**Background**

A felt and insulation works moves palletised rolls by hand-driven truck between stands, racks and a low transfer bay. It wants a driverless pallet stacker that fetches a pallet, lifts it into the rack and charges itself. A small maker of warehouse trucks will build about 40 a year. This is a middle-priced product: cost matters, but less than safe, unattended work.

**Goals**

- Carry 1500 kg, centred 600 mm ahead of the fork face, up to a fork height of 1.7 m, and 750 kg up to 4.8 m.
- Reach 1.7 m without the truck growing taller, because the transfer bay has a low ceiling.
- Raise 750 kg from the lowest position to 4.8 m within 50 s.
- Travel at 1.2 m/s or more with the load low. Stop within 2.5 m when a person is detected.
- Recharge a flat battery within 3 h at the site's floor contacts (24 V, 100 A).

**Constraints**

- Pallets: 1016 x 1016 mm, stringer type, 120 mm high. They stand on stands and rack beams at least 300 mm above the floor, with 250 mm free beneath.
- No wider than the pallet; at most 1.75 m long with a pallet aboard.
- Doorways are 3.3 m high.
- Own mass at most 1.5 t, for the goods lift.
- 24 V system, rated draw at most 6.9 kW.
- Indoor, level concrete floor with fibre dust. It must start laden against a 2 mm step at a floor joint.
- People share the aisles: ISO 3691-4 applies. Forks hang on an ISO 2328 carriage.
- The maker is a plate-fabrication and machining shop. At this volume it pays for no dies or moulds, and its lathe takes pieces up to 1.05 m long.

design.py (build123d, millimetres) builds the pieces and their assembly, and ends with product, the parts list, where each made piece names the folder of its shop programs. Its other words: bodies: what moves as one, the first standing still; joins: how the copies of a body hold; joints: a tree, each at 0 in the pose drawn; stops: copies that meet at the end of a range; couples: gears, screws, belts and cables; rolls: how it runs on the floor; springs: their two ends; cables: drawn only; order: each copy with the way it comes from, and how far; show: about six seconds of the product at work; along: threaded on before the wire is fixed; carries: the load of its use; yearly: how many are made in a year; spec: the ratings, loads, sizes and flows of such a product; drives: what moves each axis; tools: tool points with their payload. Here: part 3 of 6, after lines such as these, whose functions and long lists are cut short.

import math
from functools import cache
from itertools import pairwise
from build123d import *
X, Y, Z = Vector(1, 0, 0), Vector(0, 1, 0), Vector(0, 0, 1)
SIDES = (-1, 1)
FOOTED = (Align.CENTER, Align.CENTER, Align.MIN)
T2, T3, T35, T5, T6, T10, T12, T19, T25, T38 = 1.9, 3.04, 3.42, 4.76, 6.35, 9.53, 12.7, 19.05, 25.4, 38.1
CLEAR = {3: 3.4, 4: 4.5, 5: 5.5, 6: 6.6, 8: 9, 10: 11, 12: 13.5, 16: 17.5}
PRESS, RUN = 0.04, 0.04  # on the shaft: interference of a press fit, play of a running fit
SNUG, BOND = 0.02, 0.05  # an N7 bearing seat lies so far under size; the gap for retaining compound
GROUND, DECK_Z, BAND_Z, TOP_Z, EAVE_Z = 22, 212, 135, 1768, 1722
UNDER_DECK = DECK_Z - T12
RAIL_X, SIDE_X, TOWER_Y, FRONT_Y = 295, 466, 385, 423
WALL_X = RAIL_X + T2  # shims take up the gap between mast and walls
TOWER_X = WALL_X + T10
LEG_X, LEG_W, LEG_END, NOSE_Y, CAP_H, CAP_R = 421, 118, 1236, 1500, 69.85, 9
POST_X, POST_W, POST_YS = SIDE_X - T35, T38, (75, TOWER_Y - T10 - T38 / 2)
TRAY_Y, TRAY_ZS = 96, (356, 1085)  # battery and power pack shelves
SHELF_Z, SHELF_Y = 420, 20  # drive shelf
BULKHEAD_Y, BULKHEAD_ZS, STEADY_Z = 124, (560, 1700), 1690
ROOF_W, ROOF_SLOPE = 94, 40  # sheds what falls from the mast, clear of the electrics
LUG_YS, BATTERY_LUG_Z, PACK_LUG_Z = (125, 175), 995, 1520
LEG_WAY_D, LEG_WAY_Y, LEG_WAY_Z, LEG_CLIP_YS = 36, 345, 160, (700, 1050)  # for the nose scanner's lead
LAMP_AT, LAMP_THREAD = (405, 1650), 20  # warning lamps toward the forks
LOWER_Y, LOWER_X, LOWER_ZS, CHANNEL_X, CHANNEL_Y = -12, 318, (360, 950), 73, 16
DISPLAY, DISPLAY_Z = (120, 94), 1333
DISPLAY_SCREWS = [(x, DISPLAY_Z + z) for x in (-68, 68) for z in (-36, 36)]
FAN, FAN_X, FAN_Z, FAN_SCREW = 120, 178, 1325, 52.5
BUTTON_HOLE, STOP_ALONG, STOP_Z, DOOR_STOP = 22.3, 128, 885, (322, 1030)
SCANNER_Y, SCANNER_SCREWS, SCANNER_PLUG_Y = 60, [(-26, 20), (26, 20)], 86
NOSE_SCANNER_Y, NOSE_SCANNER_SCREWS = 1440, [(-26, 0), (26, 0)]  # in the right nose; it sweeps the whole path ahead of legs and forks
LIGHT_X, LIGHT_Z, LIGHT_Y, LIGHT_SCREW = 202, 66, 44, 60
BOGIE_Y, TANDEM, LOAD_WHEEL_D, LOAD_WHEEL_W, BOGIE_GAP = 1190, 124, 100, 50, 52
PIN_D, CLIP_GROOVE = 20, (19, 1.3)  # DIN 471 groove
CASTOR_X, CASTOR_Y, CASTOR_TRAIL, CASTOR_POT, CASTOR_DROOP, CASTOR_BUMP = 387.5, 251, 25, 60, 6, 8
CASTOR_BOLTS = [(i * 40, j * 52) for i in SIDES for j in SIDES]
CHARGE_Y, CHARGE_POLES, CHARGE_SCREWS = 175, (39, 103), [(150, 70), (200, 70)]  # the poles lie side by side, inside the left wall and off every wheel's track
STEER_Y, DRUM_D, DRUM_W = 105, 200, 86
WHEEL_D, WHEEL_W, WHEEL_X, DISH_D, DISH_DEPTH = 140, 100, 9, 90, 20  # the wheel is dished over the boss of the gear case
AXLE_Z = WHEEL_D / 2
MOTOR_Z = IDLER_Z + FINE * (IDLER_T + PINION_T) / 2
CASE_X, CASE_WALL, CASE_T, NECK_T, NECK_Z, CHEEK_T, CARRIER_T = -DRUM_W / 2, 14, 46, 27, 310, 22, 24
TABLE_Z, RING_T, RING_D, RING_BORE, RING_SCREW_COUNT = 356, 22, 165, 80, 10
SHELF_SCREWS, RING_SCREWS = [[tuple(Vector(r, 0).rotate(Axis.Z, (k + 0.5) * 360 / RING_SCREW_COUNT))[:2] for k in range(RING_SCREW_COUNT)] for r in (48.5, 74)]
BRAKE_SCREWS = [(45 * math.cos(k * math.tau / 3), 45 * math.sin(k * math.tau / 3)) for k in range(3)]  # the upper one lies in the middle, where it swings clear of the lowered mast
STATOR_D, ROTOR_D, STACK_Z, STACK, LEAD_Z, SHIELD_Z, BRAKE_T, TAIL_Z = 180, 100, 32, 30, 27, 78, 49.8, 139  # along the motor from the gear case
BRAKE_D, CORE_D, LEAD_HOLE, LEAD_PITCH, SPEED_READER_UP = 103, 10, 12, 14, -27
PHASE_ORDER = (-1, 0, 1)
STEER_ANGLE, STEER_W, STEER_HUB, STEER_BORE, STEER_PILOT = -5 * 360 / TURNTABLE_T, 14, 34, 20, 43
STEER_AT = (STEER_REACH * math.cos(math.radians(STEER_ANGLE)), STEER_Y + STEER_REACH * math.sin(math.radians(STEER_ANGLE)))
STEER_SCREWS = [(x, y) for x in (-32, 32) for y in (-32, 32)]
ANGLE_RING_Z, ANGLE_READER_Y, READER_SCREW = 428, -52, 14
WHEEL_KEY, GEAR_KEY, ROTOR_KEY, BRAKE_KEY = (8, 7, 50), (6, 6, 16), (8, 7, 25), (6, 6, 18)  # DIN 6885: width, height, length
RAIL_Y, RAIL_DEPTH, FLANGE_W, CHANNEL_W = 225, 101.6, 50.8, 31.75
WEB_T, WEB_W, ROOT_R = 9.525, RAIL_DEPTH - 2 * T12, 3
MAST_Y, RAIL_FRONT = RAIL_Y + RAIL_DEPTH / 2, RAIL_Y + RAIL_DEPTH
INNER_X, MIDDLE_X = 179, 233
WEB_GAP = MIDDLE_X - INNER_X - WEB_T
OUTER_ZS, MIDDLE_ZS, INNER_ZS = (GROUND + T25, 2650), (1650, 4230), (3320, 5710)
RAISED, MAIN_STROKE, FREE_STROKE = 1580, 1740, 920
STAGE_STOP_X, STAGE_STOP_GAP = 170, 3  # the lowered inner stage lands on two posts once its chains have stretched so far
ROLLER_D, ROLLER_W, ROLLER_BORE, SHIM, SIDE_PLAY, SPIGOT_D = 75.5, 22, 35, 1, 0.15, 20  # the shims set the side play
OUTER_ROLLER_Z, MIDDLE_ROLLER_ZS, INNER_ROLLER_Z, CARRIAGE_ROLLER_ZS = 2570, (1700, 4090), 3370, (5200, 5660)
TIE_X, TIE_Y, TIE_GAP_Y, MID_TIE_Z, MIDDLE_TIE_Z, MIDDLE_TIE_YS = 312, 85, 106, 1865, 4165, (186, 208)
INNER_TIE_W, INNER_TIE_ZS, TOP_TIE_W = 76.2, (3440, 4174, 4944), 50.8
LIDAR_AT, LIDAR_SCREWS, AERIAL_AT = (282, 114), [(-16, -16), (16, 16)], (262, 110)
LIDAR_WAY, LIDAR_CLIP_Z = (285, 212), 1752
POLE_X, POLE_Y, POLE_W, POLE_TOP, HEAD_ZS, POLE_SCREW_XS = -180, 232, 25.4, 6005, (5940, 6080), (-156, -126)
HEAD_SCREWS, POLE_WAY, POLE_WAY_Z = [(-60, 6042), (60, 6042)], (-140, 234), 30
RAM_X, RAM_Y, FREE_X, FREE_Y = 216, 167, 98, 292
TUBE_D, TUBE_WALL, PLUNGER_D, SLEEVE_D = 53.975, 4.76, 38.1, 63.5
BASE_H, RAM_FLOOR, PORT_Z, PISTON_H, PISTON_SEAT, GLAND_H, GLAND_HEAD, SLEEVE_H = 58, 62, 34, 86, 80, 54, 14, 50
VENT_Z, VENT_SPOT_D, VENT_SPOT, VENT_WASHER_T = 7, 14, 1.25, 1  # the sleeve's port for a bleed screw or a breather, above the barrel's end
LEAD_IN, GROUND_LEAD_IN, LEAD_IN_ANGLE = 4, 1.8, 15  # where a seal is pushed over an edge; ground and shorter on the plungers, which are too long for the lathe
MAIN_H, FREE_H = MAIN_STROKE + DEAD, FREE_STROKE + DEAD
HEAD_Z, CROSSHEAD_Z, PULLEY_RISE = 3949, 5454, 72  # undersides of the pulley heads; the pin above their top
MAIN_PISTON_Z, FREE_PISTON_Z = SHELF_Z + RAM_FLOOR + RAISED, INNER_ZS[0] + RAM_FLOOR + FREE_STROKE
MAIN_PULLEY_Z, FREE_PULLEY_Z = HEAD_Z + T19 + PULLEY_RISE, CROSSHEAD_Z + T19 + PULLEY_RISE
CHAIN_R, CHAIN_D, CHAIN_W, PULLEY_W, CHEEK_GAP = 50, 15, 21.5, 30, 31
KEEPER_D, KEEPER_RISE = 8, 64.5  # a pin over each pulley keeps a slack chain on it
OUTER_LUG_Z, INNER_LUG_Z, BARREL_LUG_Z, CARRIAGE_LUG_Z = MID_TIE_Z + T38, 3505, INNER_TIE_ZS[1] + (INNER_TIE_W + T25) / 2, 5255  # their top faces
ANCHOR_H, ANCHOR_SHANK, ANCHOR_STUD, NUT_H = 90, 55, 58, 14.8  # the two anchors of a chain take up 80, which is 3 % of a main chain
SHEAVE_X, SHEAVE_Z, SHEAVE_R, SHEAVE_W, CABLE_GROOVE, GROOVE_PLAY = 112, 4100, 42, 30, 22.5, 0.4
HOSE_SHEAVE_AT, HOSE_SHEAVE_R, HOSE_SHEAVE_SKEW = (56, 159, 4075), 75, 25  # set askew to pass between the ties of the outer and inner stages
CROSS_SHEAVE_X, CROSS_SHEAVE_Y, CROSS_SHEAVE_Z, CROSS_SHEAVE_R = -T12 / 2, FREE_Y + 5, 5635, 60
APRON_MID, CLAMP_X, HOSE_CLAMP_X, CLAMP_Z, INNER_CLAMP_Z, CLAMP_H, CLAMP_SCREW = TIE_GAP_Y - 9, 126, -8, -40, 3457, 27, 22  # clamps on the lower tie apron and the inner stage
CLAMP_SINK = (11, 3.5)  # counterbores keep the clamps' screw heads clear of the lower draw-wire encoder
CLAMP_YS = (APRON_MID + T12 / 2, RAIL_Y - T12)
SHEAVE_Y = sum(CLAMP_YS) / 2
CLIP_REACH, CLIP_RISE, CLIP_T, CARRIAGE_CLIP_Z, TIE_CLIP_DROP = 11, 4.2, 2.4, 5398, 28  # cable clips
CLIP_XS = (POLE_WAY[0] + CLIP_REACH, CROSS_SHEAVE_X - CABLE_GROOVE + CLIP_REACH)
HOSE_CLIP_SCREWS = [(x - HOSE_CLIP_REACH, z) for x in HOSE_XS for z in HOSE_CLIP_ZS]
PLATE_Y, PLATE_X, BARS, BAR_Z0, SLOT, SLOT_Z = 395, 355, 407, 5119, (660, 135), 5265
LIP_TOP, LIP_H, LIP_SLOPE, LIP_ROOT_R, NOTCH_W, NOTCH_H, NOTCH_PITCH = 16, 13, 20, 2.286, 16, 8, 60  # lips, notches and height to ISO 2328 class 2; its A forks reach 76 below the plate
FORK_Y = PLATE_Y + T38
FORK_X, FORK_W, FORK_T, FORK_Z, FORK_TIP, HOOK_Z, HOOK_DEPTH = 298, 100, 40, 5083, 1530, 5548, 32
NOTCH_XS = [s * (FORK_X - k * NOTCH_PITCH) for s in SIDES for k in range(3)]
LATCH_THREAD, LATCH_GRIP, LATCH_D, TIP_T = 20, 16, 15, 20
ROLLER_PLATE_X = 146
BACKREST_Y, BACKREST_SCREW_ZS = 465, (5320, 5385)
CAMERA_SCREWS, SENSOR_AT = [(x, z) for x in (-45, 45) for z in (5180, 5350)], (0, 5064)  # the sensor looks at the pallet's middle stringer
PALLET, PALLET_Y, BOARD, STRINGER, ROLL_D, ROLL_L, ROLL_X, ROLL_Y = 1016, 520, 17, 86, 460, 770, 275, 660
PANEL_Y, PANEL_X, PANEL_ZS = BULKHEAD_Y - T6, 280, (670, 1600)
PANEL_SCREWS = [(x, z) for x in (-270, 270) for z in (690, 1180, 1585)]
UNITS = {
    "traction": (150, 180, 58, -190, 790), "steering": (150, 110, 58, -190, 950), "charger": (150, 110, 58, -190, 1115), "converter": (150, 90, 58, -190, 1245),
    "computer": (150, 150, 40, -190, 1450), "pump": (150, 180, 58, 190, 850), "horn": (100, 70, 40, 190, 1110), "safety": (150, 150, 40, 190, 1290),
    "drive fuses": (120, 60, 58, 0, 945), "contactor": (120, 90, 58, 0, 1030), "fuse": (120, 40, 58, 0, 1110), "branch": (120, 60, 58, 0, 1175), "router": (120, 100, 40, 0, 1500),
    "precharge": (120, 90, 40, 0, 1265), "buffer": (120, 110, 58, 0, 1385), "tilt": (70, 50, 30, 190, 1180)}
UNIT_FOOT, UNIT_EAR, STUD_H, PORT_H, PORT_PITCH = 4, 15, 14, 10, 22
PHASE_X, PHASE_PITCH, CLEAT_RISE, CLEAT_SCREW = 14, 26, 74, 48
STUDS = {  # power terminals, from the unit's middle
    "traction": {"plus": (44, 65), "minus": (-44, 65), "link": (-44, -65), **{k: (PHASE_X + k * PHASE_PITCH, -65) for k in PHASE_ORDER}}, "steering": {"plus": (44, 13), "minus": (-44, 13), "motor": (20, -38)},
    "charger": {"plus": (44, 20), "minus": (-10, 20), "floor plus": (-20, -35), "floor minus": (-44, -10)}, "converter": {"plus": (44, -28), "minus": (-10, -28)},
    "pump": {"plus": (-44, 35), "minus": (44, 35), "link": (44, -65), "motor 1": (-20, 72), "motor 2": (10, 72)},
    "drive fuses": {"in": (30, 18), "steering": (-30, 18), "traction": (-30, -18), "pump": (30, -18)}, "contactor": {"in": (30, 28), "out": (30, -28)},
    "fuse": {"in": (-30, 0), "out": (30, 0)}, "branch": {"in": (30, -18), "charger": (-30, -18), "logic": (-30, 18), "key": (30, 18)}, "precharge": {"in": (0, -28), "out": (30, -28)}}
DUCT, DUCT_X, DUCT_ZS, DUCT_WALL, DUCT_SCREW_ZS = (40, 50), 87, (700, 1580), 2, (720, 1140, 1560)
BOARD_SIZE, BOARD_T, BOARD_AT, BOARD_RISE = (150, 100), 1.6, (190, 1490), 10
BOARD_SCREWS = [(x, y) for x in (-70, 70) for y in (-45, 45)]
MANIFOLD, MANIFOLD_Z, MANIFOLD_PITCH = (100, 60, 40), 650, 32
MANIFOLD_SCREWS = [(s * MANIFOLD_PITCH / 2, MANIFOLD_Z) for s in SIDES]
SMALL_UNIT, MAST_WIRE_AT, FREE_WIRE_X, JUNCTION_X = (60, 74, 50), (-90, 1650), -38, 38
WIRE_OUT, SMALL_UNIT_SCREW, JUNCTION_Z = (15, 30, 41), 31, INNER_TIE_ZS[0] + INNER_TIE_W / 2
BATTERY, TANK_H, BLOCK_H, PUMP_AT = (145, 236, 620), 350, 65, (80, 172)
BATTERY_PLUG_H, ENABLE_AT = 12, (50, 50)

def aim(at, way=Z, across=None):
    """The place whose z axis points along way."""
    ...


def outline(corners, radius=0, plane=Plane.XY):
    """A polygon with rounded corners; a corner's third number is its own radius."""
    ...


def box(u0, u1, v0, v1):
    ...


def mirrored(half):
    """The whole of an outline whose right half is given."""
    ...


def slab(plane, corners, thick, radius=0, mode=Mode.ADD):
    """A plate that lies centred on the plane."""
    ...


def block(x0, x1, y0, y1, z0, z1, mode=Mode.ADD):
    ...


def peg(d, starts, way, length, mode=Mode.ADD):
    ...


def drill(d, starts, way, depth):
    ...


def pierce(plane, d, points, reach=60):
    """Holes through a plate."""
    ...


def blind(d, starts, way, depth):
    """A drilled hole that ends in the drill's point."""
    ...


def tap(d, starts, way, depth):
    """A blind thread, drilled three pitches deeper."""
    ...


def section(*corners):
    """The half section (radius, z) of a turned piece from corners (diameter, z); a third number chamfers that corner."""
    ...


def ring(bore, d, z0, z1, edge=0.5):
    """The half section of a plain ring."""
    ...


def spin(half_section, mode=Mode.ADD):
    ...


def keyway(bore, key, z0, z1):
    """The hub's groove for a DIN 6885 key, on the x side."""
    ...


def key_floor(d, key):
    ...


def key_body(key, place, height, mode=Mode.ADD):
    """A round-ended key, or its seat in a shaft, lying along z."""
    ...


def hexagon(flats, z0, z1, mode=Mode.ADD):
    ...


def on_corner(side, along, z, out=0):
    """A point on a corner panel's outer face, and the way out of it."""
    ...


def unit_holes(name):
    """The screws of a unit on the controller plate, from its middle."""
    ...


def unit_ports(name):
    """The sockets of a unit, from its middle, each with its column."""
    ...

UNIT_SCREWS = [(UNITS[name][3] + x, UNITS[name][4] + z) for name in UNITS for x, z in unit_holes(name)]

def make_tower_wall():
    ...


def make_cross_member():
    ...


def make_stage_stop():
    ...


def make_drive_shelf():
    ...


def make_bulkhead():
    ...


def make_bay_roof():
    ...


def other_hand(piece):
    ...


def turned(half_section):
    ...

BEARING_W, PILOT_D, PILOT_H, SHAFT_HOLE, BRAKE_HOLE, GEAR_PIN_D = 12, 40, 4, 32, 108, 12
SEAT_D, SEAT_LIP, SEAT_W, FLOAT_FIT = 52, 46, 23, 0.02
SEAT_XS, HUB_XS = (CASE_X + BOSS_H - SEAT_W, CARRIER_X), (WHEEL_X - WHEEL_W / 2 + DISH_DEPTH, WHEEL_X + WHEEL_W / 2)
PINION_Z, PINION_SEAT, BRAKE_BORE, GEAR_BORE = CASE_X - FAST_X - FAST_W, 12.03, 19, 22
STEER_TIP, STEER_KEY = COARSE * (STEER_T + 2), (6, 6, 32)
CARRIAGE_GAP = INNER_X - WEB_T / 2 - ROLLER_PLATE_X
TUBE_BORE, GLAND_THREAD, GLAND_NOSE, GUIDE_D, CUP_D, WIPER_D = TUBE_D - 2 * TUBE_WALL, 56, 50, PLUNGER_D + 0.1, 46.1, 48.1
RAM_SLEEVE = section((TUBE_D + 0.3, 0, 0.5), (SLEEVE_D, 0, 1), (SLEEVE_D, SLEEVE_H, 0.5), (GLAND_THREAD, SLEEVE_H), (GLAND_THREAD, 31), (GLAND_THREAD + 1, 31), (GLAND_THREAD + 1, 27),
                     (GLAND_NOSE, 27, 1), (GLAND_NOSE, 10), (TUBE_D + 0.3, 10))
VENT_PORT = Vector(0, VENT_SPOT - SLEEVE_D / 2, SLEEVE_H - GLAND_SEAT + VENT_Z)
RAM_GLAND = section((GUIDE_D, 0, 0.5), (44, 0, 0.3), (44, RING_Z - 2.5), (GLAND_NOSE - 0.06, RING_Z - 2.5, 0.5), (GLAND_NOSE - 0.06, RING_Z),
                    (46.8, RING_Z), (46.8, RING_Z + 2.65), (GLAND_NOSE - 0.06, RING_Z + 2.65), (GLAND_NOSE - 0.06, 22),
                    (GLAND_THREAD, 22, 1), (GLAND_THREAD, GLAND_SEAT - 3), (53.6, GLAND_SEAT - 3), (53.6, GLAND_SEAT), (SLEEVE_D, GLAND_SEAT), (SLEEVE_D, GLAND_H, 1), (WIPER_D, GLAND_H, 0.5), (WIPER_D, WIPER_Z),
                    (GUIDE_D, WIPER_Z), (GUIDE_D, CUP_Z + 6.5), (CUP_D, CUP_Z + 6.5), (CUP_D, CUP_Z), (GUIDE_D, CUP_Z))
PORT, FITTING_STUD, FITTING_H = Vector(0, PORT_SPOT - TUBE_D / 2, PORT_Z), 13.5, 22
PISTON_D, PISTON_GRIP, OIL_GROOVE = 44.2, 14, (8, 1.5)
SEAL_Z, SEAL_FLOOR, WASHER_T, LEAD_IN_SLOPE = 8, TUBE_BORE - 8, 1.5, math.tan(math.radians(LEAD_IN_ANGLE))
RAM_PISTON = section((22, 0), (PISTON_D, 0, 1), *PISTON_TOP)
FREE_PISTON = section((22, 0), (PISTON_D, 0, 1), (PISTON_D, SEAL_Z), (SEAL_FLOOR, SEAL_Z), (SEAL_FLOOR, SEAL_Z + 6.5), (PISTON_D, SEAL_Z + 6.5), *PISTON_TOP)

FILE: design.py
def plunger(length):
    with BuildPart() as part:
        spin(section((0, 0), (PLUNGER_D, 0), (PLUNGER_D, length - GROUND_LEAD_IN), (PLUNGER_D - 2 * LEAD_IN_SLOPE * GROUND_LEAD_IN, length), (0, length)))
        tap(12, [(0, 0, 0)], Z, 24)
        tap(12, [(0, 0, length)], -Z, 24)
    return part.part


def make_main_plunger():
    return plunger(HEAD_Z - MAIN_PISTON_Z - PISTON_SEAT)


def make_free_lift_plunger():
    return plunger(CROSSHEAD_Z - FREE_PISTON_Z - PISTON_SEAT)


def make_ram_sleeve():
    with BuildPart() as part:
        spin(RAM_SLEEVE)
        drill(VENT_SPOT_D, [VENT_PORT], -Y, VENT_SPOT)
        drill(6, [VENT_PORT], Y, 10)
    return part.part


def make_ram_gland():
    with BuildPart() as part:
        spin(RAM_GLAND)
        blind(4, [(s * 27.8, 0, GLAND_H) for s in SIDES], -Z, 5)  # for a pin spanner
    return part.part


def make_ram_piston():
    width, depth = OIL_GROOVE
    with BuildPart() as part:
        spin(RAM_PISTON)
        block(PISTON_D / 2 - depth, PISTON_D, -width / 2, width / 2, 0, PISTON_H, Mode.SUBTRACT)
    return part.part


def make_free_lift_piston():
    return turned(FREE_PISTON)


# Carriage
CREST_ZS = (BAR_Z0, BAR_Z0 + BARS)
PLATE_ZS = (CREST_ZS[0] + LIP_H, CREST_ZS[1] - LIP_H)
LIP_FOOT = LIP_TOP + LIP_H * math.tan(math.radians(LIP_SLOPE))


def fork_plate_blank(spare=0):
    """The plate's face, with spare over each crest."""
    with BuildSketch() as sketch:
        add(outline(box(-PLATE_X, PLATE_X, CREST_ZS[0] - spare, CREST_ZS[1] + spare)))
        with Locations((0, SLOT_Z)):
            RectangleRounded(*SLOT, SLOT[1] / 2 - 1, mode=Mode.SUBTRACT)
    return Plane.XZ * sketch.sketch


def make_fork_plate():
    """The lips on which the forks hang are milled from the plate itself."""
    front = T38 / 2
    with BuildPart() as part:
        extrude(fork_plate_blank(), amount=front, both=True)
        for s, crest, foot in zip(SIDES, CREST_ZS, PLATE_ZS):
            slab(Plane.YZ, [(-front, foot), (front - LIP_FOOT, foot, LIP_ROOT_R), (front - LIP_TOP, crest), (-front, crest)], 2 * PLATE_X, mode=Mode.SUBTRACT)
        with Locations(*[(x, 0, CREST_ZS[1]) for x in NOTCH_XS]):
            Box(NOTCH_W, T38, 2 * NOTCH_H, mode=Mode.SUBTRACT)
        for s in SIDES:
            tap(10, [(s * PLATE_X, 0, z) for z in BACKREST_SCREW_ZS], X * -s, 18)
        tap(5, [(x, T38 / -2, z) for x, z in CAMERA_SCREWS], Y, 10)
        tap(4, [(CLIP_XS[1], T38 / -2, CARRIAGE_CLIP_Z)], Y, 8)
    return part.part


def make_sensor_bracket():
    x, z = SENSOR_AT
    with BuildPart() as part:
        slab(Plane.XZ, box(x - 22, x + 22, z - 19, PLATE_ZS[0] + 24), T6, 6)
        pierce(Plane.XZ, 18, [SENSOR_AT])
    return part.part


def make_roller_plate():
    low, high = CARRIAGE_ROLLER_ZS
    with BuildPart() as part:
        slab(Plane.YZ, [(246, low - 34, 10), (PLATE_Y, low - 34), (PLATE_Y, PLATE_ZS[1]), (312, high + 36, 10), (246, high + 36, 10)], T12)
        pierce(Plane.YZ, SPIGOT_D, [(MAST_Y, z) for z in CARRIAGE_ROLLER_ZS])
    return part.part


def make_carriage_chain_lug():
    y = FREE_Y + CHAIN_R
    back = y - 14  # it passes the free-lift ram's sleeve
    with BuildPart() as part:
        slab(Plane.XY, [(FREE_X - 19, back, 8), (ROLLER_PLATE_X - T12, back), (ROLLER_PLATE_X - T12, y + 40), (FREE_X - 19, y + 18, 8)], T25)
        pierce(Plane.XY, CLEAR[16], [(FREE_X, y)])
    return part.part


BLADE, CROWN = FORK_TIP - FORK_Y, HOOK_Z - FORK_Z
LATCH_AT, TIP_AT = (0, -LIP_TOP / 2, CROWN), (0, BLADE, -TIP_T / 2)


def make_fork():
    """A forged fork, drilled along its blade for the tip sensor's lead. Its origin is the heel's back, level with the top of the blade."""
    top, bottom, hook = BAR_Z0 + BARS - FORK_Z, BAR_Z0 - FORK_Z - 2, 11
    back, near, far = -HOOK_DEPTH, -LIP_TOP - 0.5, -LIP_TOP - 0.5 - hook * math.tan(math.radians(LIP_SLOPE))
    with BuildPart() as part:
        slab(Plane.YZ, [(0, -FORK_T, 16), (BLADE - 380, -FORK_T), (BLADE, -TIP_T, 4), (BLADE, 0, 4), (FORK_T, 0, 16), (FORK_T, CROWN, 14), (back, CROWN, 6), (back, top - hook), (far, top - hook), (near, top), (0, top),
                        (0, bottom), (near, bottom), (far, bottom + hook), (back, bottom + hook), (back, bottom - 28, 3), (0, bottom - 28, 4)], FORK_W)
        drill(LATCH_THREAD, [LATCH_AT], -Z, LATCH_GRIP + 2)
        drill(LATCH_D + 0.4, [LATCH_AT], -Z, CROWN - top)
        drill(8, [TIP_AT], -Y, 32)
        drill(6, [TIP_AT], -Y, BLADE + HOOK_DEPTH)
    return part.part


def make_backrest():
    with BuildPart() as part:
        slab(Plane.XZ, mirrored([(337, 5690), (468, 5565), (468, 5250), (432, 5228), (PLATE_X - 3, 5228), (PLATE_X - 3, 5630, 25)]), T10, 6)
    return part.part


def make_backrest_bracket():
    with BuildPart() as part:
        slab(Plane.YZ, [(PLATE_Y, 5290, 6), (BACKREST_Y, 5240), (BACKREST_Y, 5460), (PLATE_Y, 5405, 6)], T10)
        pierce(Plane.YZ, CLEAR[10], [(PLATE_Y + T38 / 2, z) for z in BACKREST_SCREW_ZS])
    return part.part


# Electrics that the maker makes
def make_controller_plate():
    with BuildPart() as part:
        slab(Plane.XZ, box(-PANEL_X, PANEL_X, *PANEL_ZS), T6, 8)
        pierce(Plane.XZ, CLEAR[5], PANEL_SCREWS)
        pierce(Plane.XZ, 5, UNIT_SCREWS + [(s * DUCT_X, z) for s in SIDES for z in DUCT_SCREW_ZS])
        pierce(Plane.XZ, 3, [(BOARD_AT[0] + x, BOARD_AT[1] + z) for x, z in BOARD_SCREWS])
    return part.part


def make_output_board():
    with BuildPart() as part:
        Box(*BOARD_SIZE, BOARD_T, align=FOOTED)
        pierce(Plane.XY, 3.2, BOARD_SCREWS)
    return part.part


# Bought standard parts
@cache
def cap_screw(d, length):
    head = {3: 5.5, 4: 7, 5: 8.5, 6: 10, 8: 13, 10: 16, 12: 18}[d]
    with BuildPart() as part:
        spin(section((0, -length), (d, -length, d / 10), (d, 0), (head, 0), (head, d, d / 10), (0, d)))
        hexagon({3: 2.5, 4: 3, 5: 4, 6: 5, 8: 6, 10: 8, 12: 10}[d], d / 2, d, Mode.SUBTRACT)
    return part.part


@cache
def button_screw(d, length):
    head, high, key = {3: (5.7, 1.65, 2), 4: (7.6, 2.2, 2.5), 5: (9.5, 2.75, 3), 6: (10.5, 3.3, 4), 8: (14, 4.4, 5)}[d]
    with BuildPart() as part:
        spin(section((0, -length), (d, -length, d / 10), (d, 0), (head, 0), (head, 0.15 * high), (0.85 * head, 0.6 * high), (1.3 * key, high), (0, high)))
        hexagon(key, high / 3, high, Mode.SUBTRACT)
    return part.part


@cache
def sunk_screw(d, length):
    with BuildPart() as part:
        spin(section((0, -length), (d, -length, d / 10), (d, -0.62 * d), (2.24 * d, 0), (0, 0)))
        hexagon(0.625 * d, -0.4 * d, 0, Mode.SUBTRACT)
    return part.part


def make_hood_screw():
    return turned(section((0, -13), (0.8, -13), (4.2, -9.6), (4.2, 0), (8, 0), (8, 2), (5.2, 3.5), (0, 3.5)))


def make_mast_bolt():
    with BuildPart() as part:
        spin(section((0, -25), (12, -25, 0.6), (12, 0), (0, 0)))
        hexagon(18, 0, 7.5)
    return part.part


def make_anchor_nut():
    with BuildPart() as part:
        hexagon(24, 0, NUT_H)
        Hole(8)
    return part.part


def make_fork_latch():
    """Its spring pin stands in a notch of the lip, clear of the floor; the knob draws it out."""
    reach = HOOK_Z - BAR_Z0 - BARS + NOTCH_H - 1
    with BuildPart() as part:
        spin(section((0, -reach), (LATCH_D, -reach, 1), (LATCH_D, -LATCH_GRIP), (LATCH_THREAD, -LATCH_GRIP, 1), (LATCH_THREAD, 0), (10, 0), (10, 12), (26, 14), (26, 22, 3), (0, 22)))
        hexagon(24, 0, 7)
    return part.part


def make_chain_keeper():
    with BuildPart() as part:
        spin(ring(5, KEEPER_D + PRESS, -25, 25))
        block(0, KEEPER_D, -0.4, 0.4, -25, 25, Mode.SUBTRACT)
    return part.part


def make_shoulder_screw():
    with BuildPart() as part:
        spin(section((0, -16), (10, -16, 0.8), (10, 0), (12, 0), (12, SHEAVE_W), (18, SHEAVE_W), (18, SHEAVE_W + 9, 0.8), (0, SHEAVE_W + 9)))
        hexagon(6, SHEAVE_W + 4, SHEAVE_W + 9, Mode.SUBTRACT)
    return part.part


@cache
def plain_ring(bore, d, width):
    return turned(section((bore, 0), (d, 0), (d, width), (bore, width)))


@cache
def race(bore, d):
    """The inner ring of a ball bearing."""
    return turned(ring(bore, d, 0, BEARING_W, 0.6))


@cache
def sealed_race(bore, d):
    """The outer ring, with its seals set back from its faces."""
    return turned(section((bore, 0.5), (d - 7, 0.5), (d - 7, 0), (d, 0, 0.6), (d, BEARING_W, 0.6), (d - 7, BEARING_W), (d - 7, BEARING_W - 0.5), (bore, BEARING_W - 0.5)))


def make_wheel_bearing_inner():
    """The inner ring with its two rows of rollers."""
    return turned(section((25, 0, 0.6), (32, 0), (32, 2), (40, 3), (44, SEAT_W / 2), (40, SEAT_W - 3), (32, SEAT_W - 2), (32, SEAT_W), (25, SEAT_W, 0.6)))


def make_wheel_bearing_outer():
    """The outer ring, with its seals set back from its faces."""
    half = [(SEAT_D, 0, 0.6), (45, 0), (45, 1), (32.2, 1), (32.2, 1.9), (40.2, 2.9)]
    return turned(section(*half, (44.2, SEAT_W / 2), *[(d, SEAT_W - z, *edge) for d, z, *edge in half[::-1]]))


def make_circlip():
    with BuildPart() as part:
        peg(23.2, [(0, 0.5, 0.05)], Z, 1.2)
        block(-5.8, 5.8, -12.2, -6, 0.05, 1.25)
        drill(CLIP_GROOVE[0], [(0, 0, 0)], Z, 2)
        block(-1.8, 1.8, -15, 0, 0, 2, Mode.SUBTRACT)
        drill(2, [(s * 3.8, -10.6, 0) for s in SIDES], Z, 2)
    return part.part


@cache
def parallel_key(key):
    with BuildPart() as part:
        key_body(key, (0, 0, 0), key[1])
    return part.part


def dowel(d, length, over=SNUG):
    return turned(section((0, 0), (d + over, 0, 0.8), (d + over, length, 0.8), (0, length)))


def make_o_ring():
    with BuildPart() as part:
        Torus(24.2, 1)
    return part.part


def u_cup(bore):
    """A seal of 4 x 6 section, drawn free: its lips spread against both walls."""
    return turned(section(*[(bore + d, z) for d, z in ((-0.6, 0), (2, 0), (4, 2), (6, 0), (8.6, 0), (8.6, 4), (8, 6), (0, 6), (-0.6, 4))]))


def make_bleed_screw():
    with BuildPart() as part:
        hexagon(10, 0, 4)
        peg(6, [(0, 0, -6)], Z, 6)
    return part.part


def make_breather():
    with BuildPart() as part:
        add(make_bleed_screw())
        Hole(1.2)
    return part.part


def make_wiper():
    return turned(section((40, 0), (WIPER_D, 0), (WIPER_D, 6), (42, 6), (39.5, 9), (PLUNGER_D, 9), (PLUNGER_D, 6)))


def make_ram_fitting():
    with BuildPart() as part:
        hexagon(19, 0, 11)
        peg(14, [(0, 0, -FITTING_STUD)], Z, FITTING_STUD + FITTING_H)
        Hole(3)
    return part.part


FITTING_KNEE = 15


def angle_fitting(side, run):
    """An adjustable stud elbow, or with a run a tee."""
    with BuildPart() as part:
        hexagon(19, 0, 6)
        block(-9, 9, -9, 9, 6, FITTING_KNEE + 9)
        peg(14, [(0, 0, -FITTING_STUD)], Z, FITTING_STUD + FITTING_KNEE * (1 + run))
        peg(16, [(0, 0, FITTING_KNEE)], X * side, FITTING_H)
        drill(8.5, [(0, 0, -FITTING_STUD)], Z, FITTING_STUD + FITTING_KNEE * (1 + run) + 4.5)
        drill(8, [(0, 0, FITTING_KNEE)], X * side, FITTING_H)
    return part.part


def make_chain_anchor():
    with BuildPart() as part:
        peg(16, [(0, 0, -ANCHOR_STUD)], Z, ANCHOR_STUD + ANCHOR_SHANK)
        block(-10, 10, -10, 10, ANCHOR_SHANK, ANCHOR_H)
        block(-10, 10, -3.2, 3.2, ANCHOR_H - 22, ANCHOR_H, Mode.SUBTRACT)
        peg(6, [(0, -11, ANCHOR_H - 10)], Y, 22)
    return part.part


def make_mast_roller():
    return turned(section((50.1, 0), (ROLLER_D, 0, 1), (ROLLER_D, ROLLER_W, 3), (50.1, ROLLER_W)))


# Bought units of the running gear and the drive
def make_load_wheel():
    half = LOAD_WHEEL_W / 2
    return turned(section((28.1, -half), (LOAD_WHEEL_D, -half, 2), (LOAD_WHEEL_D, half, 2), (28.1, half)))


def make_drive_wheel():
    near, far = HUB_XS
    with BuildPart() as part:
        spin(section((30, near, 0.5), (DISH_D, near), (DISH_D, near - DISH_DEPTH, 1), (WHEEL_D, near - DISH_DEPTH, 3), (WHEEL_D, far, 3), (30, far, 0.5)))
        keyway(30, WHEEL_KEY, near, far)
    return part.part


CASTOR_RACE_Z, CASTOR_GUIDE_Z, CASTOR_SPRING_ZS = 130, 150, (178, 294)

def make_castor_head():
    """Its pot holds the spring and stands up through the deck."""
    z0, z1 = CASTOR_SPRING_ZS
    with BuildPart() as part:
        slab(Plane.XY.offset(UNDER_DECK - 5), box(-52, 52, -66, 66), 10, 10)
        spin(section((0, CASTOR_GUIDE_Z), (84, CASTOR_GUIDE_Z, 1), (84, UNDER_DECK), (CASTOR_POT, UNDER_DECK), (CASTOR_POT, z1 + 6, 2), (0, z1 + 6)))
        hexagon(42.1, CASTOR_GUIDE_Z, z0, Mode.SUBTRACT)
        drill(52.1, [(0, 0, z1)], -Z, z1 - z0 + 8 + CASTOR_DROOP)
        drill(CLEAR[10], [(*p, 0) for p in CASTOR_BOLTS], Z, DECK_Z)
    return part.part


def make_castor_slide():
    z0, top = CASTOR_SPRING_ZS[0], CASTOR_GUIDE_Z - CASTOR_BUMP
    with BuildPart() as part:
        peg(76, [(0, 0, CASTOR_RACE_Z)], Z, top - CASTOR_RACE_Z)
        hexagon(42, top, z0)
        peg(52, [(0, 0, z0 - 8)], Z, 8)
        drill(24.1, [(0, 0, CASTOR_RACE_Z)], Z, 20)
        drill(32.1, [(0, 0, CASTOR_RACE_Z + 20)], Z, 10.1)
    return part.part


def make_castor_fork():
    axle = LOAD_WHEEL_D / 2
    with BuildPart() as part:
        slab(Plane.YZ, [(-CASTOR_TRAIL - 18, axle - 18, 12), (-CASTOR_TRAIL + 18, axle - 18, 12), (36, 110), (36, CASTOR_RACE_Z - 0.1), (-43, CASTOR_RACE_Z - 0.1)], 68)
        block(-26, 26, -60, 60, 0, 110, Mode.SUBTRACT)
        peg(28, [(-34, -CASTOR_TRAIL, axle)], X, 68)
        peg(24, [(0, 0, CASTOR_RACE_Z - 1)], Z, 30)
        peg(32, [(0, 0, CASTOR_RACE_Z + 20.1)], Z, 9.9)
    return part.part


def make_stator():
    return turned(section((121, 0), (126, 0), (126, -10), (170, -10, 3), (170, 0), (STATOR_D, 0), (STATOR_D, STACK), (170, STACK), (170, STACK + 8, 3), (126, STACK + 8), (126, STACK), (121, STACK)))


DISC_ZS, DISC_T = (7, 26), 7


def make_brake():
    """Two magnets, each with its own springs and disc."""
    with BuildPart() as part:
        spin(section((30.2, 0), (BRAKE_D, 0), (BRAKE_D, BRAKE_T, 1), (27, BRAKE_T), (27, 38), (30.2, 38)))
        drill(77.2, [(0, 0, z) for z in DISC_ZS], Z, DISC_T + 0.2)
        drill(5.3, [(*p, 0) for p in BRAKE_SCREWS], Z, BRAKE_T)
    return part.part


def make_brake_disc():
    with BuildPart() as part:
        spin(ring(BRAKE_BORE, 30, 2, 36, 0.2))
        for z in DISC_ZS:
            spin(section((29, z + 0.1), (77, z + 0.1), (77, z + 0.1 + DISC_T), (29, z + 0.1 + DISC_T)))
        keyway(BRAKE_BORE, BRAKE_KEY, 0, BRAKE_T)
    return part.part


@cache
def encoder_reader(height):
    with BuildPart() as part:
        block(-10, 8, -20, 20, 0, height)
        pierce(Plane.XY, CLEAR[3], [(0, s * READER_SCREW) for s in SIDES])
    return part.part


RACEWAY, RING_SINK = [(122, 1), (122, 7), (130, RING_T / 2), (122, RING_T - 7), (122, RING_T - 1)], 5.4


def make_slewing_inner():
    with BuildPart() as part:
        spin(section((RING_BORE, 0), (114, 0), (114, 1), *RACEWAY, (114, RING_T - 1), (114, RING_T), (RING_BORE, RING_T)))
        drill(5, [(*p, 0) for p in SHELF_SCREWS], Z, RING_T)
    return part.part


def make_slewing_outer():
    with BuildPart() as part:
        spin(section((RING_D, 0), (134, 0), (134, 1), *[(d + 0.2, z) for d, z in RACEWAY], (134, RING_T - 1), (134, RING_T), (RING_D, RING_T)))
        drill(CLEAR[5], [(*p, 0) for p in RING_SCREWS], Z, RING_T)
        drill(9.5, [(*p, RING_T) for p in RING_SCREWS], -Z, RING_SINK)
    return part.part


STEER_MOTOR_H = 220


def make_steering_motor():
    with BuildPart() as part:
        slab(Plane.XY.offset(4), box(-40, 40, -40, 40), 8, 6)
        spin(section((0, -4), (STEER_PILOT, -4, 0.5), (STEER_PILOT, 8), (72, 8), (72, 85), (80, 85), (80, 185), (62, 185), (62, STEER_MOTOR_H, 3), (0, STEER_MOTOR_H)))
        drill(25.1, [(0, 0, -4)], Z, 30)
        drill(31.1, [(0, 0, 20)], Z, 6)
        drill(CLEAR[6], [(*p, 0) for p in STEER_SCREWS], Z, 8)
    return part.part


OUTPUT_END, RETAINER_T = TABLE_Z - SHELF_Z + 0.5, 1.5


def make_steering_output():
    shoulder, d = TABLE_Z - SHELF_Z + STEER_HUB, STEER_BORE + SNUG
    with BuildPart() as part:
        spin(section((0, OUTPUT_END), (d, OUTPUT_END, 0.5), (d, shoulder), (25, shoulder), (25, 20.1), (31, 20.1), (31, 25.9), (0, 25.9)))
        key_body(STEER_KEY, (key_floor(STEER_BORE, STEER_KEY), 0, (OUTPUT_END + shoulder) / 2), STEER_KEY[1])
        tap(6, [(0, 0, OUTPUT_END)], Z, 16)
    return part.part


# Bought power and control units; each stands on its mounting face
def wall_lug(z0, z1):
    """The tab that holds a battery or the tank to the tower wall."""
    ys = [y - TRAY_Y - 2 for y in LUG_YS]
    block(0, 4, ys[0] - 18, ys[1] + 18, z0, z1 + 16)
    drill(CLEAR[8], [(0, y, z1) for y in ys], X, 4)


@cache
def make_battery_right():
    """It is drawn out by the grip low in its outer face, and carried by those in its ends."""
    w, d, h = BATTERY
    with BuildPart() as part:
        extrude(outline(box(0, w, 0, d), 5), amount=h, dir=Z)
        wall_lug(h, BATTERY_LUG_Z - TRAY_ZS[0])
        block(70, 120, 6, 20, h, h + BATTERY_PLUG_H)
        peg(12, [(*ENABLE_AT, h)], Z, PORT_H)
        block(w - 24, w, d / 2 - 55, d / 2 + 55, 50, 80, Mode.SUBTRACT)
        block(w - 24, w - 4, d / 2 - 55, d / 2 + 55, 80, 100, Mode.SUBTRACT)
        for y in (0, d - 20):
            block(w / 2 - 50, w / 2 + 50, y, y + 20, h - 110, h - 75, Mode.SUBTRACT)
    return part.part


def make_battery_left():
    return other_hand(make_battery_right())


PUMP_H, OIL_PORT, SOLENOID, PUMP_STUDS = 215, (66, 52, 410), (110, 66, 395), [(64, 102, 565), (96, 102, 565)]


def make_power_pack():
    """Tank, valve block and pump motor, one above the other."""
    (w, d, _), (x, y) = BATTERY, PUMP_AT
    with BuildPart() as part:
        extrude(outline(box(0, w, 0, d), 9), amount=TANK_H, dir=Z)
        block(x - 62, x + 62, y - 62, y + 62, TANK_H, TANK_H + BLOCK_H)
        peg(114, [(x, y, TANK_H + BLOCK_H)], Z, PUMP_H)
        chamfer(part.edges().sort_by(Axis.Z)[-1], 8)
        wall_lug(TANK_H, PACK_LUG_Z - TRAY_ZS[1])
        peg(38, [(118, 30, TANK_H)], Z, 24)
        peg(36, [SOLENOID], Y, 45)
        peg(18, [OIL_PORT], -Z, 25)
        peg(20, [Vector(OIL_PORT) - (0, 12, 25)], Y, 72)
        peg(14, PUMP_STUDS, Y, 25)
    return part.part


@cache
def control_unit(name):
    w, h, d = UNITS[name][:3]
    with BuildPart() as part:
        slab(Plane.XY.offset(UNIT_FOOT / 2), box(-w / 2, w / 2, -h / 2, h / 2), UNIT_FOOT, 4)
        extrude(outline(box(UNIT_EAR - w / 2, w / 2 - UNIT_EAR, -h / 2, h / 2), 4), amount=d, dir=Z)
        for x, y in STUDS.get(name, {}).values():
            peg(16, [(x, y, d)], Z, 3)
            peg(8, [(x, y, d)], Z, STUD_H)
        for x, y, _ in unit_ports(name).values():
            peg(12, [(x, y, d)], Z, PORT_H)
        pierce(Plane.XY, CLEAR[5], unit_holes(name))
    return part.part


def make_wiring_duct():
    (w, d), length = DUCT, DUCT_ZS[1] - DUCT_ZS[0]
    with BuildPart() as part:
        block(-w / 2, w / 2, 0, length, 0, d)
        block(DUCT_WALL - w / 2, w / 2 - DUCT_WALL, 0, length, DUCT_WALL, d, Mode.SUBTRACT)
        with Locations((0, length / 2, 12)), GridLocations(0, 40, 1, length // 40 - 1):
            Box(w, 8, d, align=FOOTED, mode=Mode.SUBTRACT)
        pierce(Plane.XY, CLEAR[5], [(0, z - DUCT_ZS[0]) for z in DUCT_SCREW_ZS])
    return part.part


def small_unit(drum):
    """A junction box, or a draw-wire encoder with its drum."""
    w, h, d = SMALL_UNIT
    with BuildPart() as part:
        slab(Plane.XY.offset(UNIT_FOOT / 2), box(-w / 2, w / 2, -h / 2, h / 2), UNIT_FOOT, 4)
        if drum:
            peg(48, [(0, 0, 0)], Z, d)
            peg(8, [(WIRE_OUT[0], 0, WIRE_OUT[2])], Y, WIRE_OUT[1])
        else:
            extrude(outline(box(-w / 2, w / 2, -24, 24), 4), amount=d - 18, dir=Z)
        pierce(Plane.XY, CLEAR[5], [(0, s * SMALL_UNIT_SCREW) for s in SIDES])
    return part.part


def make_manifold():
    """Three hose adapters below, one above, and the port of the pressure transducer."""
    w, h, d = MANIFOLD
    with BuildPart() as part:
        Box(w, h, d, align=FOOTED)
        peg(18, [(k * MANIFOLD_PITCH, -h / 2, d / 2) for k in (-1, 0, 1)], -Y, FITTING_H)
        peg(18, [(-MANIFOLD_PITCH, h / 2, d / 2)], Y, FITTING_H)
        drill(14, [(MANIFOLD_PITCH, h / 2, d / 2)], -Y, 15)
        pierce(Plane.XY, CLEAR[6], [(x, 0) for x, _ in MANIFOLD_SCREWS])
    return part.part


TRANSDUCER_H = 62


def make_transducer():
    with BuildPart() as part:
        spin(section((0, -12), (14, -12, 0.8), (14, 0), (20, 0), (20, TRANSDUCER_H - PORT_H, 1), (12, TRANSDUCER_H - PORT_H), (12, TRANSDUCER_H), (0, TRANSDUCER_H)))
        hexagon(22, 0, 10)
    return part.part


def clamp(*seats):
    """A seat is a diameter and its place."""
    with BuildPart() as part:
        extrude(outline(box(-30, 30, -15, 15), 3), amount=CLAMP_H, dir=Z)
        for d, at in seats:
            pierce(Plane.XZ, d, [at])
        pierce(Plane.XY, CLEAR[6], [(s * CLAMP_SCREW, 0) for s in SIDES])
        drill(CLAMP_SINK[0], [(s * CLAMP_SCREW, 0, CLAMP_H) for s in SIDES], -Z, CLAMP_SINK[1])
    return part.part


def make_cable_cleat():
    with BuildPart() as part:
        slab(Plane.XY.offset(UNIT_FOOT / 2), box(-CLEAT_SCREW - 8, CLEAT_SCREW + 8, -10, 10), UNIT_FOOT, 4)
        block(-PHASE_PITCH - 12, PHASE_PITCH + 12, -10, 10, 0, CLEAT_RISE + 10)
        pierce(Plane.XZ, CORE_D + 0.3, [(k * PHASE_PITCH, CLEAT_RISE) for k in PHASE_ORDER])
        pierce(Plane.XY, CLEAR[5], [(s * CLEAT_SCREW, 0) for s in SIDES])
    return part.part


def p_clip(d, reach, rise):
    near, far, top = reach - rise, reach + rise, 2 * rise
    with BuildPart() as part:
        slab(Plane.XZ, [(-5, 0), (far, 0, rise - 0.2), (far, top, rise - 0.2), (near, top, min(rise - 0.2, top - CLIP_T - 1)), (near, CLIP_T), (-5, CLIP_T)], 10)
        pierce(Plane.XZ, d, [(reach, rise)])
        pierce(Plane.XY, CLEAR[4], [(0, 0)])
    return part.part


@cache
def grommet(hole, bore, wall):
    """A soft bush that is pushed in until its lip springs out behind the wall."""
    return turned(section((bore, -wall - 1.5), (hole, -wall - 1.5), (hole + 1.6, -wall), (hole + 0.4, -wall), (hole + 0.4, 0), (hole + 5, 0), (hole + 5, 2, 0.6), (bore, 2)))


def make_charge_collector():
    with BuildPart() as part:
        block(0, 130, -40, 40, 26, 90)
        for x in CHARGE_POLES:
            block(x - 15, x + 15, -30, 30, 12, 26)
        drill(6, [(0, y - CHARGE_Y, z) for y, z in CHARGE_SCREWS], X, 14)
    return part.part


def make_fan():
    with BuildPart() as part:
        slab(Plane.XY.offset(12.5), box(-FAN / 2, FAN / 2, -FAN / 2, FAN / 2), 25, 6)
        drill(FAN - 6, [(0, 0, 0)], Z, 25)
        peg(44, [(0, 0, 2)], Z, 23)
        with Locations((0, 0, 23)), PolarLocations(38, 4):
            Box(42, 5, 4)
        for d in range(54, FAN - 10, 14):
            spin(section((d, 23), (d + 4, 23), (d + 4, 25), (d, 25)))
        with Locations((0, 0, 11)), PolarLocations(37, 7):
            Box(36, 20, 1.2, rotation=(35, 0, 0))
        pierce(Plane.XY, 4, [(i * FAN_SCREW, j * FAN_SCREW) for i in SIDES for j in SIDES])
    return part.part


# Bought sensors and controls
def make_display():
    w, h = DISPLAY[0] / 2 - 0.5, DISPLAY[1] / 2 - 0.5
    with BuildPart() as part:
        extrude(outline(box(-w, w, -h, h), 4), amount=T2 + 1.5, dir=Z)
        block(-w - 16, w + 16, -h - 6, h + 6, -28, 0)
        drill(3, [(x, z - DISPLAY_Z, 0) for x, z in DISPLAY_SCREWS], -Z, 8)
    return part.part


BARREL = 16


def operator(head):
    """A 22 mm panel device: its head stands on z = 0."""
    with BuildPart() as part:
        peg(22, [(0, 0, -BARREL)], Z, BARREL)
        if head == "socket":
            extrude(outline(box(-15, 15, -18, 18), 4), amount=6, dir=Z)
        elif head == "mushroom":
            spin(section((0, 0), (29, 0), (29, 10), (22, 10), (22, 20), (40, 22), (40, 30), (30, 35), (0, 36)))
        else:
            spin(section((0, 0), (29, 0), (29, 7, 1), (23, 7), (23, 10, 1), (0, 10)))
        if head == "knob":
            block(-3.5, 3.5, -12, 12, 10, 22)
    return part.part


def make_contact_block():
    with BuildPart() as part:
        peg(29, [(0, 0, 0)], -Z, BARREL)
        block(-14, 14, -15, 15, -42, -BARREL)
        drill(22, [(0, 0, 0)], -Z, BARREL)
    return part.part


def make_scanner():
    """It hangs under its mounting face, z = 0."""
    with BuildPart() as part:
        spin(section((0, -137), (76, -137, 2), (92, -112), (92, -76), (80, -72), (96, -68), (96, 0, 1), (0, 0)))
        peg(15, [(0, SCANNER_PLUG_Y - SCANNER_Y, 0)], Z, 20)
        drill(5, [(*p, 0) for p in SCANNER_SCREWS], -Z, 10)
    return part.part


NOSE_SCANNER_D = 84


def make_nose_scanner():
    """It hangs under its mounting face, z = 0, and looks out between nose cap and nose block."""
    d = NOSE_SCANNER_D
    with BuildPart() as part:
        spin(section((0, -112), (66, -112, 2), (80, -76), (80, -62), (d, -60), (d, 0, 1), (0, 0)))
        peg(12, [(0, 0, -14)], -Y, d / 2 + PORT_H)
        drill(5, [(*p, 0) for p in NOSE_SCANNER_SCREWS], -Z, 10)
    return part.part


def make_warning_lamp():
    return turned(section((0, -16), (LAMP_THREAD, -16, 1), (LAMP_THREAD, 0), (50, 0), (50, 8), (42, 16), (24, 20), (0, 21)))


def make_light_strip():
    with BuildPart() as part:
        extrude(outline(box(-68, 68, -12, 12), 3), amount=10, dir=Z)
        pierce(Plane.XY, CLEAR[4], [(s * LIGHT_SCREW, 0) for s in SIDES])
    return part.part


def make_lidar():
    with BuildPart() as part:
        extrude(outline(box(-29, 29, -29, 29), 5), amount=36, dir=-Z)
        spin(section((0, -70), (46, -70, 3), (56, -36), (0, -36)))
        drill(5, [(*p, 0) for p in LIDAR_SCREWS], -Z, 10)
    return part.part


def make_aerial():
    return turned(section((0, -10), (6, -10), (6, 0), (18, 0), (18, 14), (9, 20), (8, 78, 1), (0, 78)))


def make_pole_camera():
    with BuildPart() as part:
        extrude(outline(box(-108, 108, -28, 28), 8), amount=42, dir=Z)
        peg(30, [(x, 0, 42) for x in (-70, 0, 70)], Z, 4)
        peg(5, [(-100, -24, 21)], -X, 72)  # its stub aerial
        drill(5, [(x, 0, 0) for x, _ in HEAD_SCREWS], Z, 10)
    return part.part


def make_pallet_camera():
    """It bridges the slot of the fork plate from behind and looks through it."""
    zs = [z - SLOT_Z for _, z in CAMERA_SCREWS]
    with BuildPart() as part:
        slab(Plane.XY.offset(UNIT_FOOT / 2), box(-58, 58, min(zs) - 12, max(zs) + 12), UNIT_FOOT, 5)
        extrude(outline(box(-52, 52, -60, 60), 6), amount=45, dir=Z)
        peg(36, [(s * 24, 0, 0) for s in SIDES], -Z, 14)
        pierce(Plane.XY, CLEAR[5], [(x, z - SLOT_Z) for x, z in CAMERA_SCREWS])
    return part.part


def make_seating_sensor():
    with BuildPart() as part:
        peg(18, [(0, 0, -T38)], Z, T38 + 30)
        hexagon(24, 0, 4)
    return part.part


def make_tip_sensor():
    return turned(section((0, -30), (8, -30, 0.5), (8, 0, 0.3), (0, 0)))


# The load
def make_pallet():
    half, top = PALLET / 2, -STRINGER
    with BuildPart() as part:
        for x in (-half + 19, 0, half - 19):
            block(x - 19, x + 19, 0, PALLET, top, 0)
        for count, z in ((7, 0), (4, top - BOARD)):
            for k in range(count):
                y = k * (PALLET - 100) / (count - 1)
                block(-half, half, y, y + 100, z, z + BOARD)
    return part.part


def make_roll():
    """A soft roll, flattened where it lies."""
    with BuildPart() as part:
        peg(ROLL_D, [(0, 0, ROLL_D / 2 - 3)], Y, ROLL_L)
        drill(76, [(0, 0, ROLL_D / 2 - 3)], Y, ROLL_L)
        block(-100, 100, 0, ROLL_L, -10, 0, Mode.SUBTRACT)
    return part.part


# Places. Of a pair, the left copy comes first.
def pair(x, y, z, way=Z):
    return [aim((s * x, y, z), (s * way.X, way.Y, way.Z)) for s in SIDES]


def level_pair(z):
    """A level plate, turned over for the left side."""
    return [Pos(0, 0, z) * Rot(0, 180, 0), Pos(0, 0, z)]


def cross_pair(y):
    """An upright plate across the truck, turned round for the left side."""
    return [Pos(0, y, 0) * Rot(0, 0, 180), Pos(0, y, 0)]


def motor(z, up=0, across=0, way=X):
    """A place along the traction motor, from the gear case's face."""
    return aim((CASE_X + z, STEER_Y - across, MOTOR_Z + up), way)


def train(x, z, y=0, way=X):
    """A place in the drive unit's gear train."""
    return aim((x, STEER_Y + y, z), way)


def on_panel(x, z, out=0):
    return aim((x, PANEL_Y - out, z), -Y)


WALL_MID = WALL_X + T10 / 2
RAMS = [*[Pos(s * RAM_X, RAM_Y, SHELF_Z) for s in SIDES], *[Pos(s * FREE_X, FREE_Y, INNER_ZS[0]) for s in SIDES]]
GLANDS = [ram * Pos(0, 0, high - GLAND_H) for ram, high in zip(RAMS, (MAIN_H, MAIN_H, FREE_H, FREE_H))]
PISTONS = [ram * Pos(0, 0, RAM_FLOOR + out) for ram, out in zip(RAMS, (RAISED, RAISED, FREE_STROKE, FREE_STROKE))]
FITTINGS = [ram * aim(PORT - Y * WASHER_T, -Y) for ram in RAMS]
VENTS = [gland * aim((0, VENT_PORT.Y - VENT_WASHER_T, VENT_Z), -Y) for gland in GLANDS]
STAGE_STUBS = [*pair(RAIL_X - T12, MAST_Y, OUTER_ROLLER_Z, -X), *pair(MIDDLE_X + WEB_T / 2, MAST_Y, MIDDLE_ROLLER_ZS[0], X),
               *pair(MIDDLE_X - WEB_T / 2, MAST_Y, MIDDLE_ROLLER_ZS[1], -X), *pair(INNER_X + WEB_T / 2, MAST_Y, INNER_ROLLER_Z, X)]
CARRIAGE_STUBS = [p for z in CARRIAGE_ROLLER_ZS for p in pair(ROLLER_PLATE_X, MAST_Y, z, X)]
ROLLERS = [p * Pos(0, 0, gap - SIDE_PLAY - ROLLER_W) for stubs, gap in ((STAGE_STUBS, WEB_GAP), (CARRIAGE_STUBS, CARRIAGE_GAP)) for p in stubs]
PULLEYS = [*pair(RAM_X, RAM_Y, MAIN_PULLEY_Z, Y), *pair(FREE_X, FREE_Y, FREE_PULLEY_Z, X)]
CHEEK_OFF = (CHEEK_GAP + T10) / 2
ASKEW = Pos(*HOSE_SHEAVE_AT) * Rot(0, 0, HOSE_SHEAVE_SKEW)
SHEAVES = [aim((-SHEAVE_X, SHEAVE_Y, SHEAVE_Z), -X), ASKEW * aim((0, SHEAVE_W / 2, 0), -Y), aim((CROSS_SHEAVE_X, CROSS_SHEAVE_Y, CROSS_SHEAVE_Z), -X)]
ANCHORS = [*pair(RAM_X + CHAIN_R, RAM_Y, OUTER_LUG_Z), *pair(RAM_X - CHAIN_R, RAM_Y, INNER_LUG_Z), *pair(FREE_X, FREE_Y - CHAIN_R, BARREL_LUG_Z), *pair(FREE_X, FREE_Y + CHAIN_R, CARRIAGE_LUG_Z)]
CLEVISES = [*ANCHORS[:4], *[p * Rot(0, 0, 90) for p in ANCHORS[4:]]]  # each anchor's pin lies parallel to its pulley's
LOAD_WHEELS = [p for s in SIDES for p in pair(LEG_X, BOGIE_Y + s * TANDEM / 2, LOAD_WHEEL_D / 2, X)]
CASTORS = pair(CASTOR_X, CASTOR_Y, 0)
CASTOR_WHEELS = pair(CASTOR_X, CASTOR_Y - CASTOR_TRAIL, LOAD_WHEEL_D / 2, X)
DOOR_X = POST_X + T2
STOPS = [*[aim(*on_corner(s, STOP_ALONG, STOP_Z, T2)) for s in SIDES], *pair(DOOR_X + T2, *DOOR_STOP, X)]
UNIT, STEER_MOTOR = Pos(0, STEER_Y, 0), Pos(*STEER_AT, SHELF_Z)
PACK = Pos(TOWER_X, TRAY_Y + 2, TRAY_ZS[1])
BRAKE_BACK = DRUM_W + BRAKE_T + T3
CLAMP_FACES = list(zip(CLAMP_YS, (MID_TIE_Z + CLAMP_Z, INNER_CLAMP_Z), (Y, -Y)))
CABLE_CLAMPS = [aim((-CLAMP_X, y, z), way, -X) for y, z, way in CLAMP_FACES]
HOSE_CLAMPS = [aim((x, y, z), way) for x, (y, z, way) in zip((HOSE_CLAMP_X, CLAMP_X), CLAMP_FACES)]
TIE_CLIP_ZS = [z + INNER_TIE_W / 2 - TIE_CLIP_DROP for z in INNER_TIE_ZS[1:]]
CLIPS = [aim((CLIP_XS[1], RAIL_Y, TIE_CLIP_ZS[0]), Y, -X), aim((CLIP_XS[1], PLATE_Y, CARRIAGE_CLIP_Z), -Y, -X), aim((WALL_X, LIDAR_WAY[1] - CLIP_REACH, LIDAR_CLIP_Z), -X, Y),
         *[aim((LEG_X - CLIP_REACH, y, UNDER_DECK), -Z) for y in LEG_CLIP_YS]]
LEAD_CLIPS = [aim((CLIP_XS[0], RAIL_Y, z), Y, -X) for z in TIE_CLIP_ZS]
BULKHEAD_FRONT = BULKHEAD_Y + T6
HOSE_CLIPS = [aim((x, BULKHEAD_FRONT, z), Y) for x, z in HOSE_CLIP_SCREWS]
BLOCK = aim((0, BULKHEAD_FRONT, MANIFOLD_Z), Y, -X)
TRANSDUCER = BLOCK * aim((MANIFOLD_PITCH, MANIFOLD[1] / 2, MANIFOLD[2] / 2), Y)
WHEEL_BEARINGS = [train(x, AXLE_Z) for x in SEAT_XS]
FORKS = pair(FORK_X, FORK_Y, FORK_Z)
SEATING_SENSOR = aim((SENSOR_AT[0], PLATE_Y - T6, SENSOR_AT[1]), -Y)
COLLECTOR = Pos(-WALL_X, CHARGE_Y, 0)
POLE_BACK = POLE_Y - POLE_W / 2
WIRES = [aim((MAST_WIRE_AT[0], BULKHEAD_FRONT, MAST_WIRE_AT[1]), Y, -X), aim((FREE_WIRE_X, RAIL_Y, JUNCTION_Z), Y, -X)]


def control(at):
    return aim((at[0], CHANNEL_Y - T2, at[1]), -Y)


if __name__ == "__main__":
    def copies(piece, places):
        return [place * piece for place in places]

    assembly = Compound(children=[
        *copies(make_tower_wall(), pair(WALL_MID, 0, 0)),  # Tower wall
        aim((-WALL_X, MAST_Y, GROUND + T25 / 2), X) * make_cross_member(),  # Cross member-1
        *copies(make_stage_stop(), pair(STAGE_STOP_X, MAST_Y, OUTER_ZS[0])),  # Stage stop
        Pos(0, 0, SHELF_Z - T25 / 2) * make_drive_shelf(),  # Drive shelf-1
        Pos(0, BULKHEAD_Y + T6 / 2, 0) * make_bulkhead(),  # Bulkhead-1
        Pos(0, BULKHEAD_FRONT, BULKHEAD_ZS[1]) * Rot(-ROOF_SLOPE, 0, 0) * make_bay_roof(),  # Bay roof-1
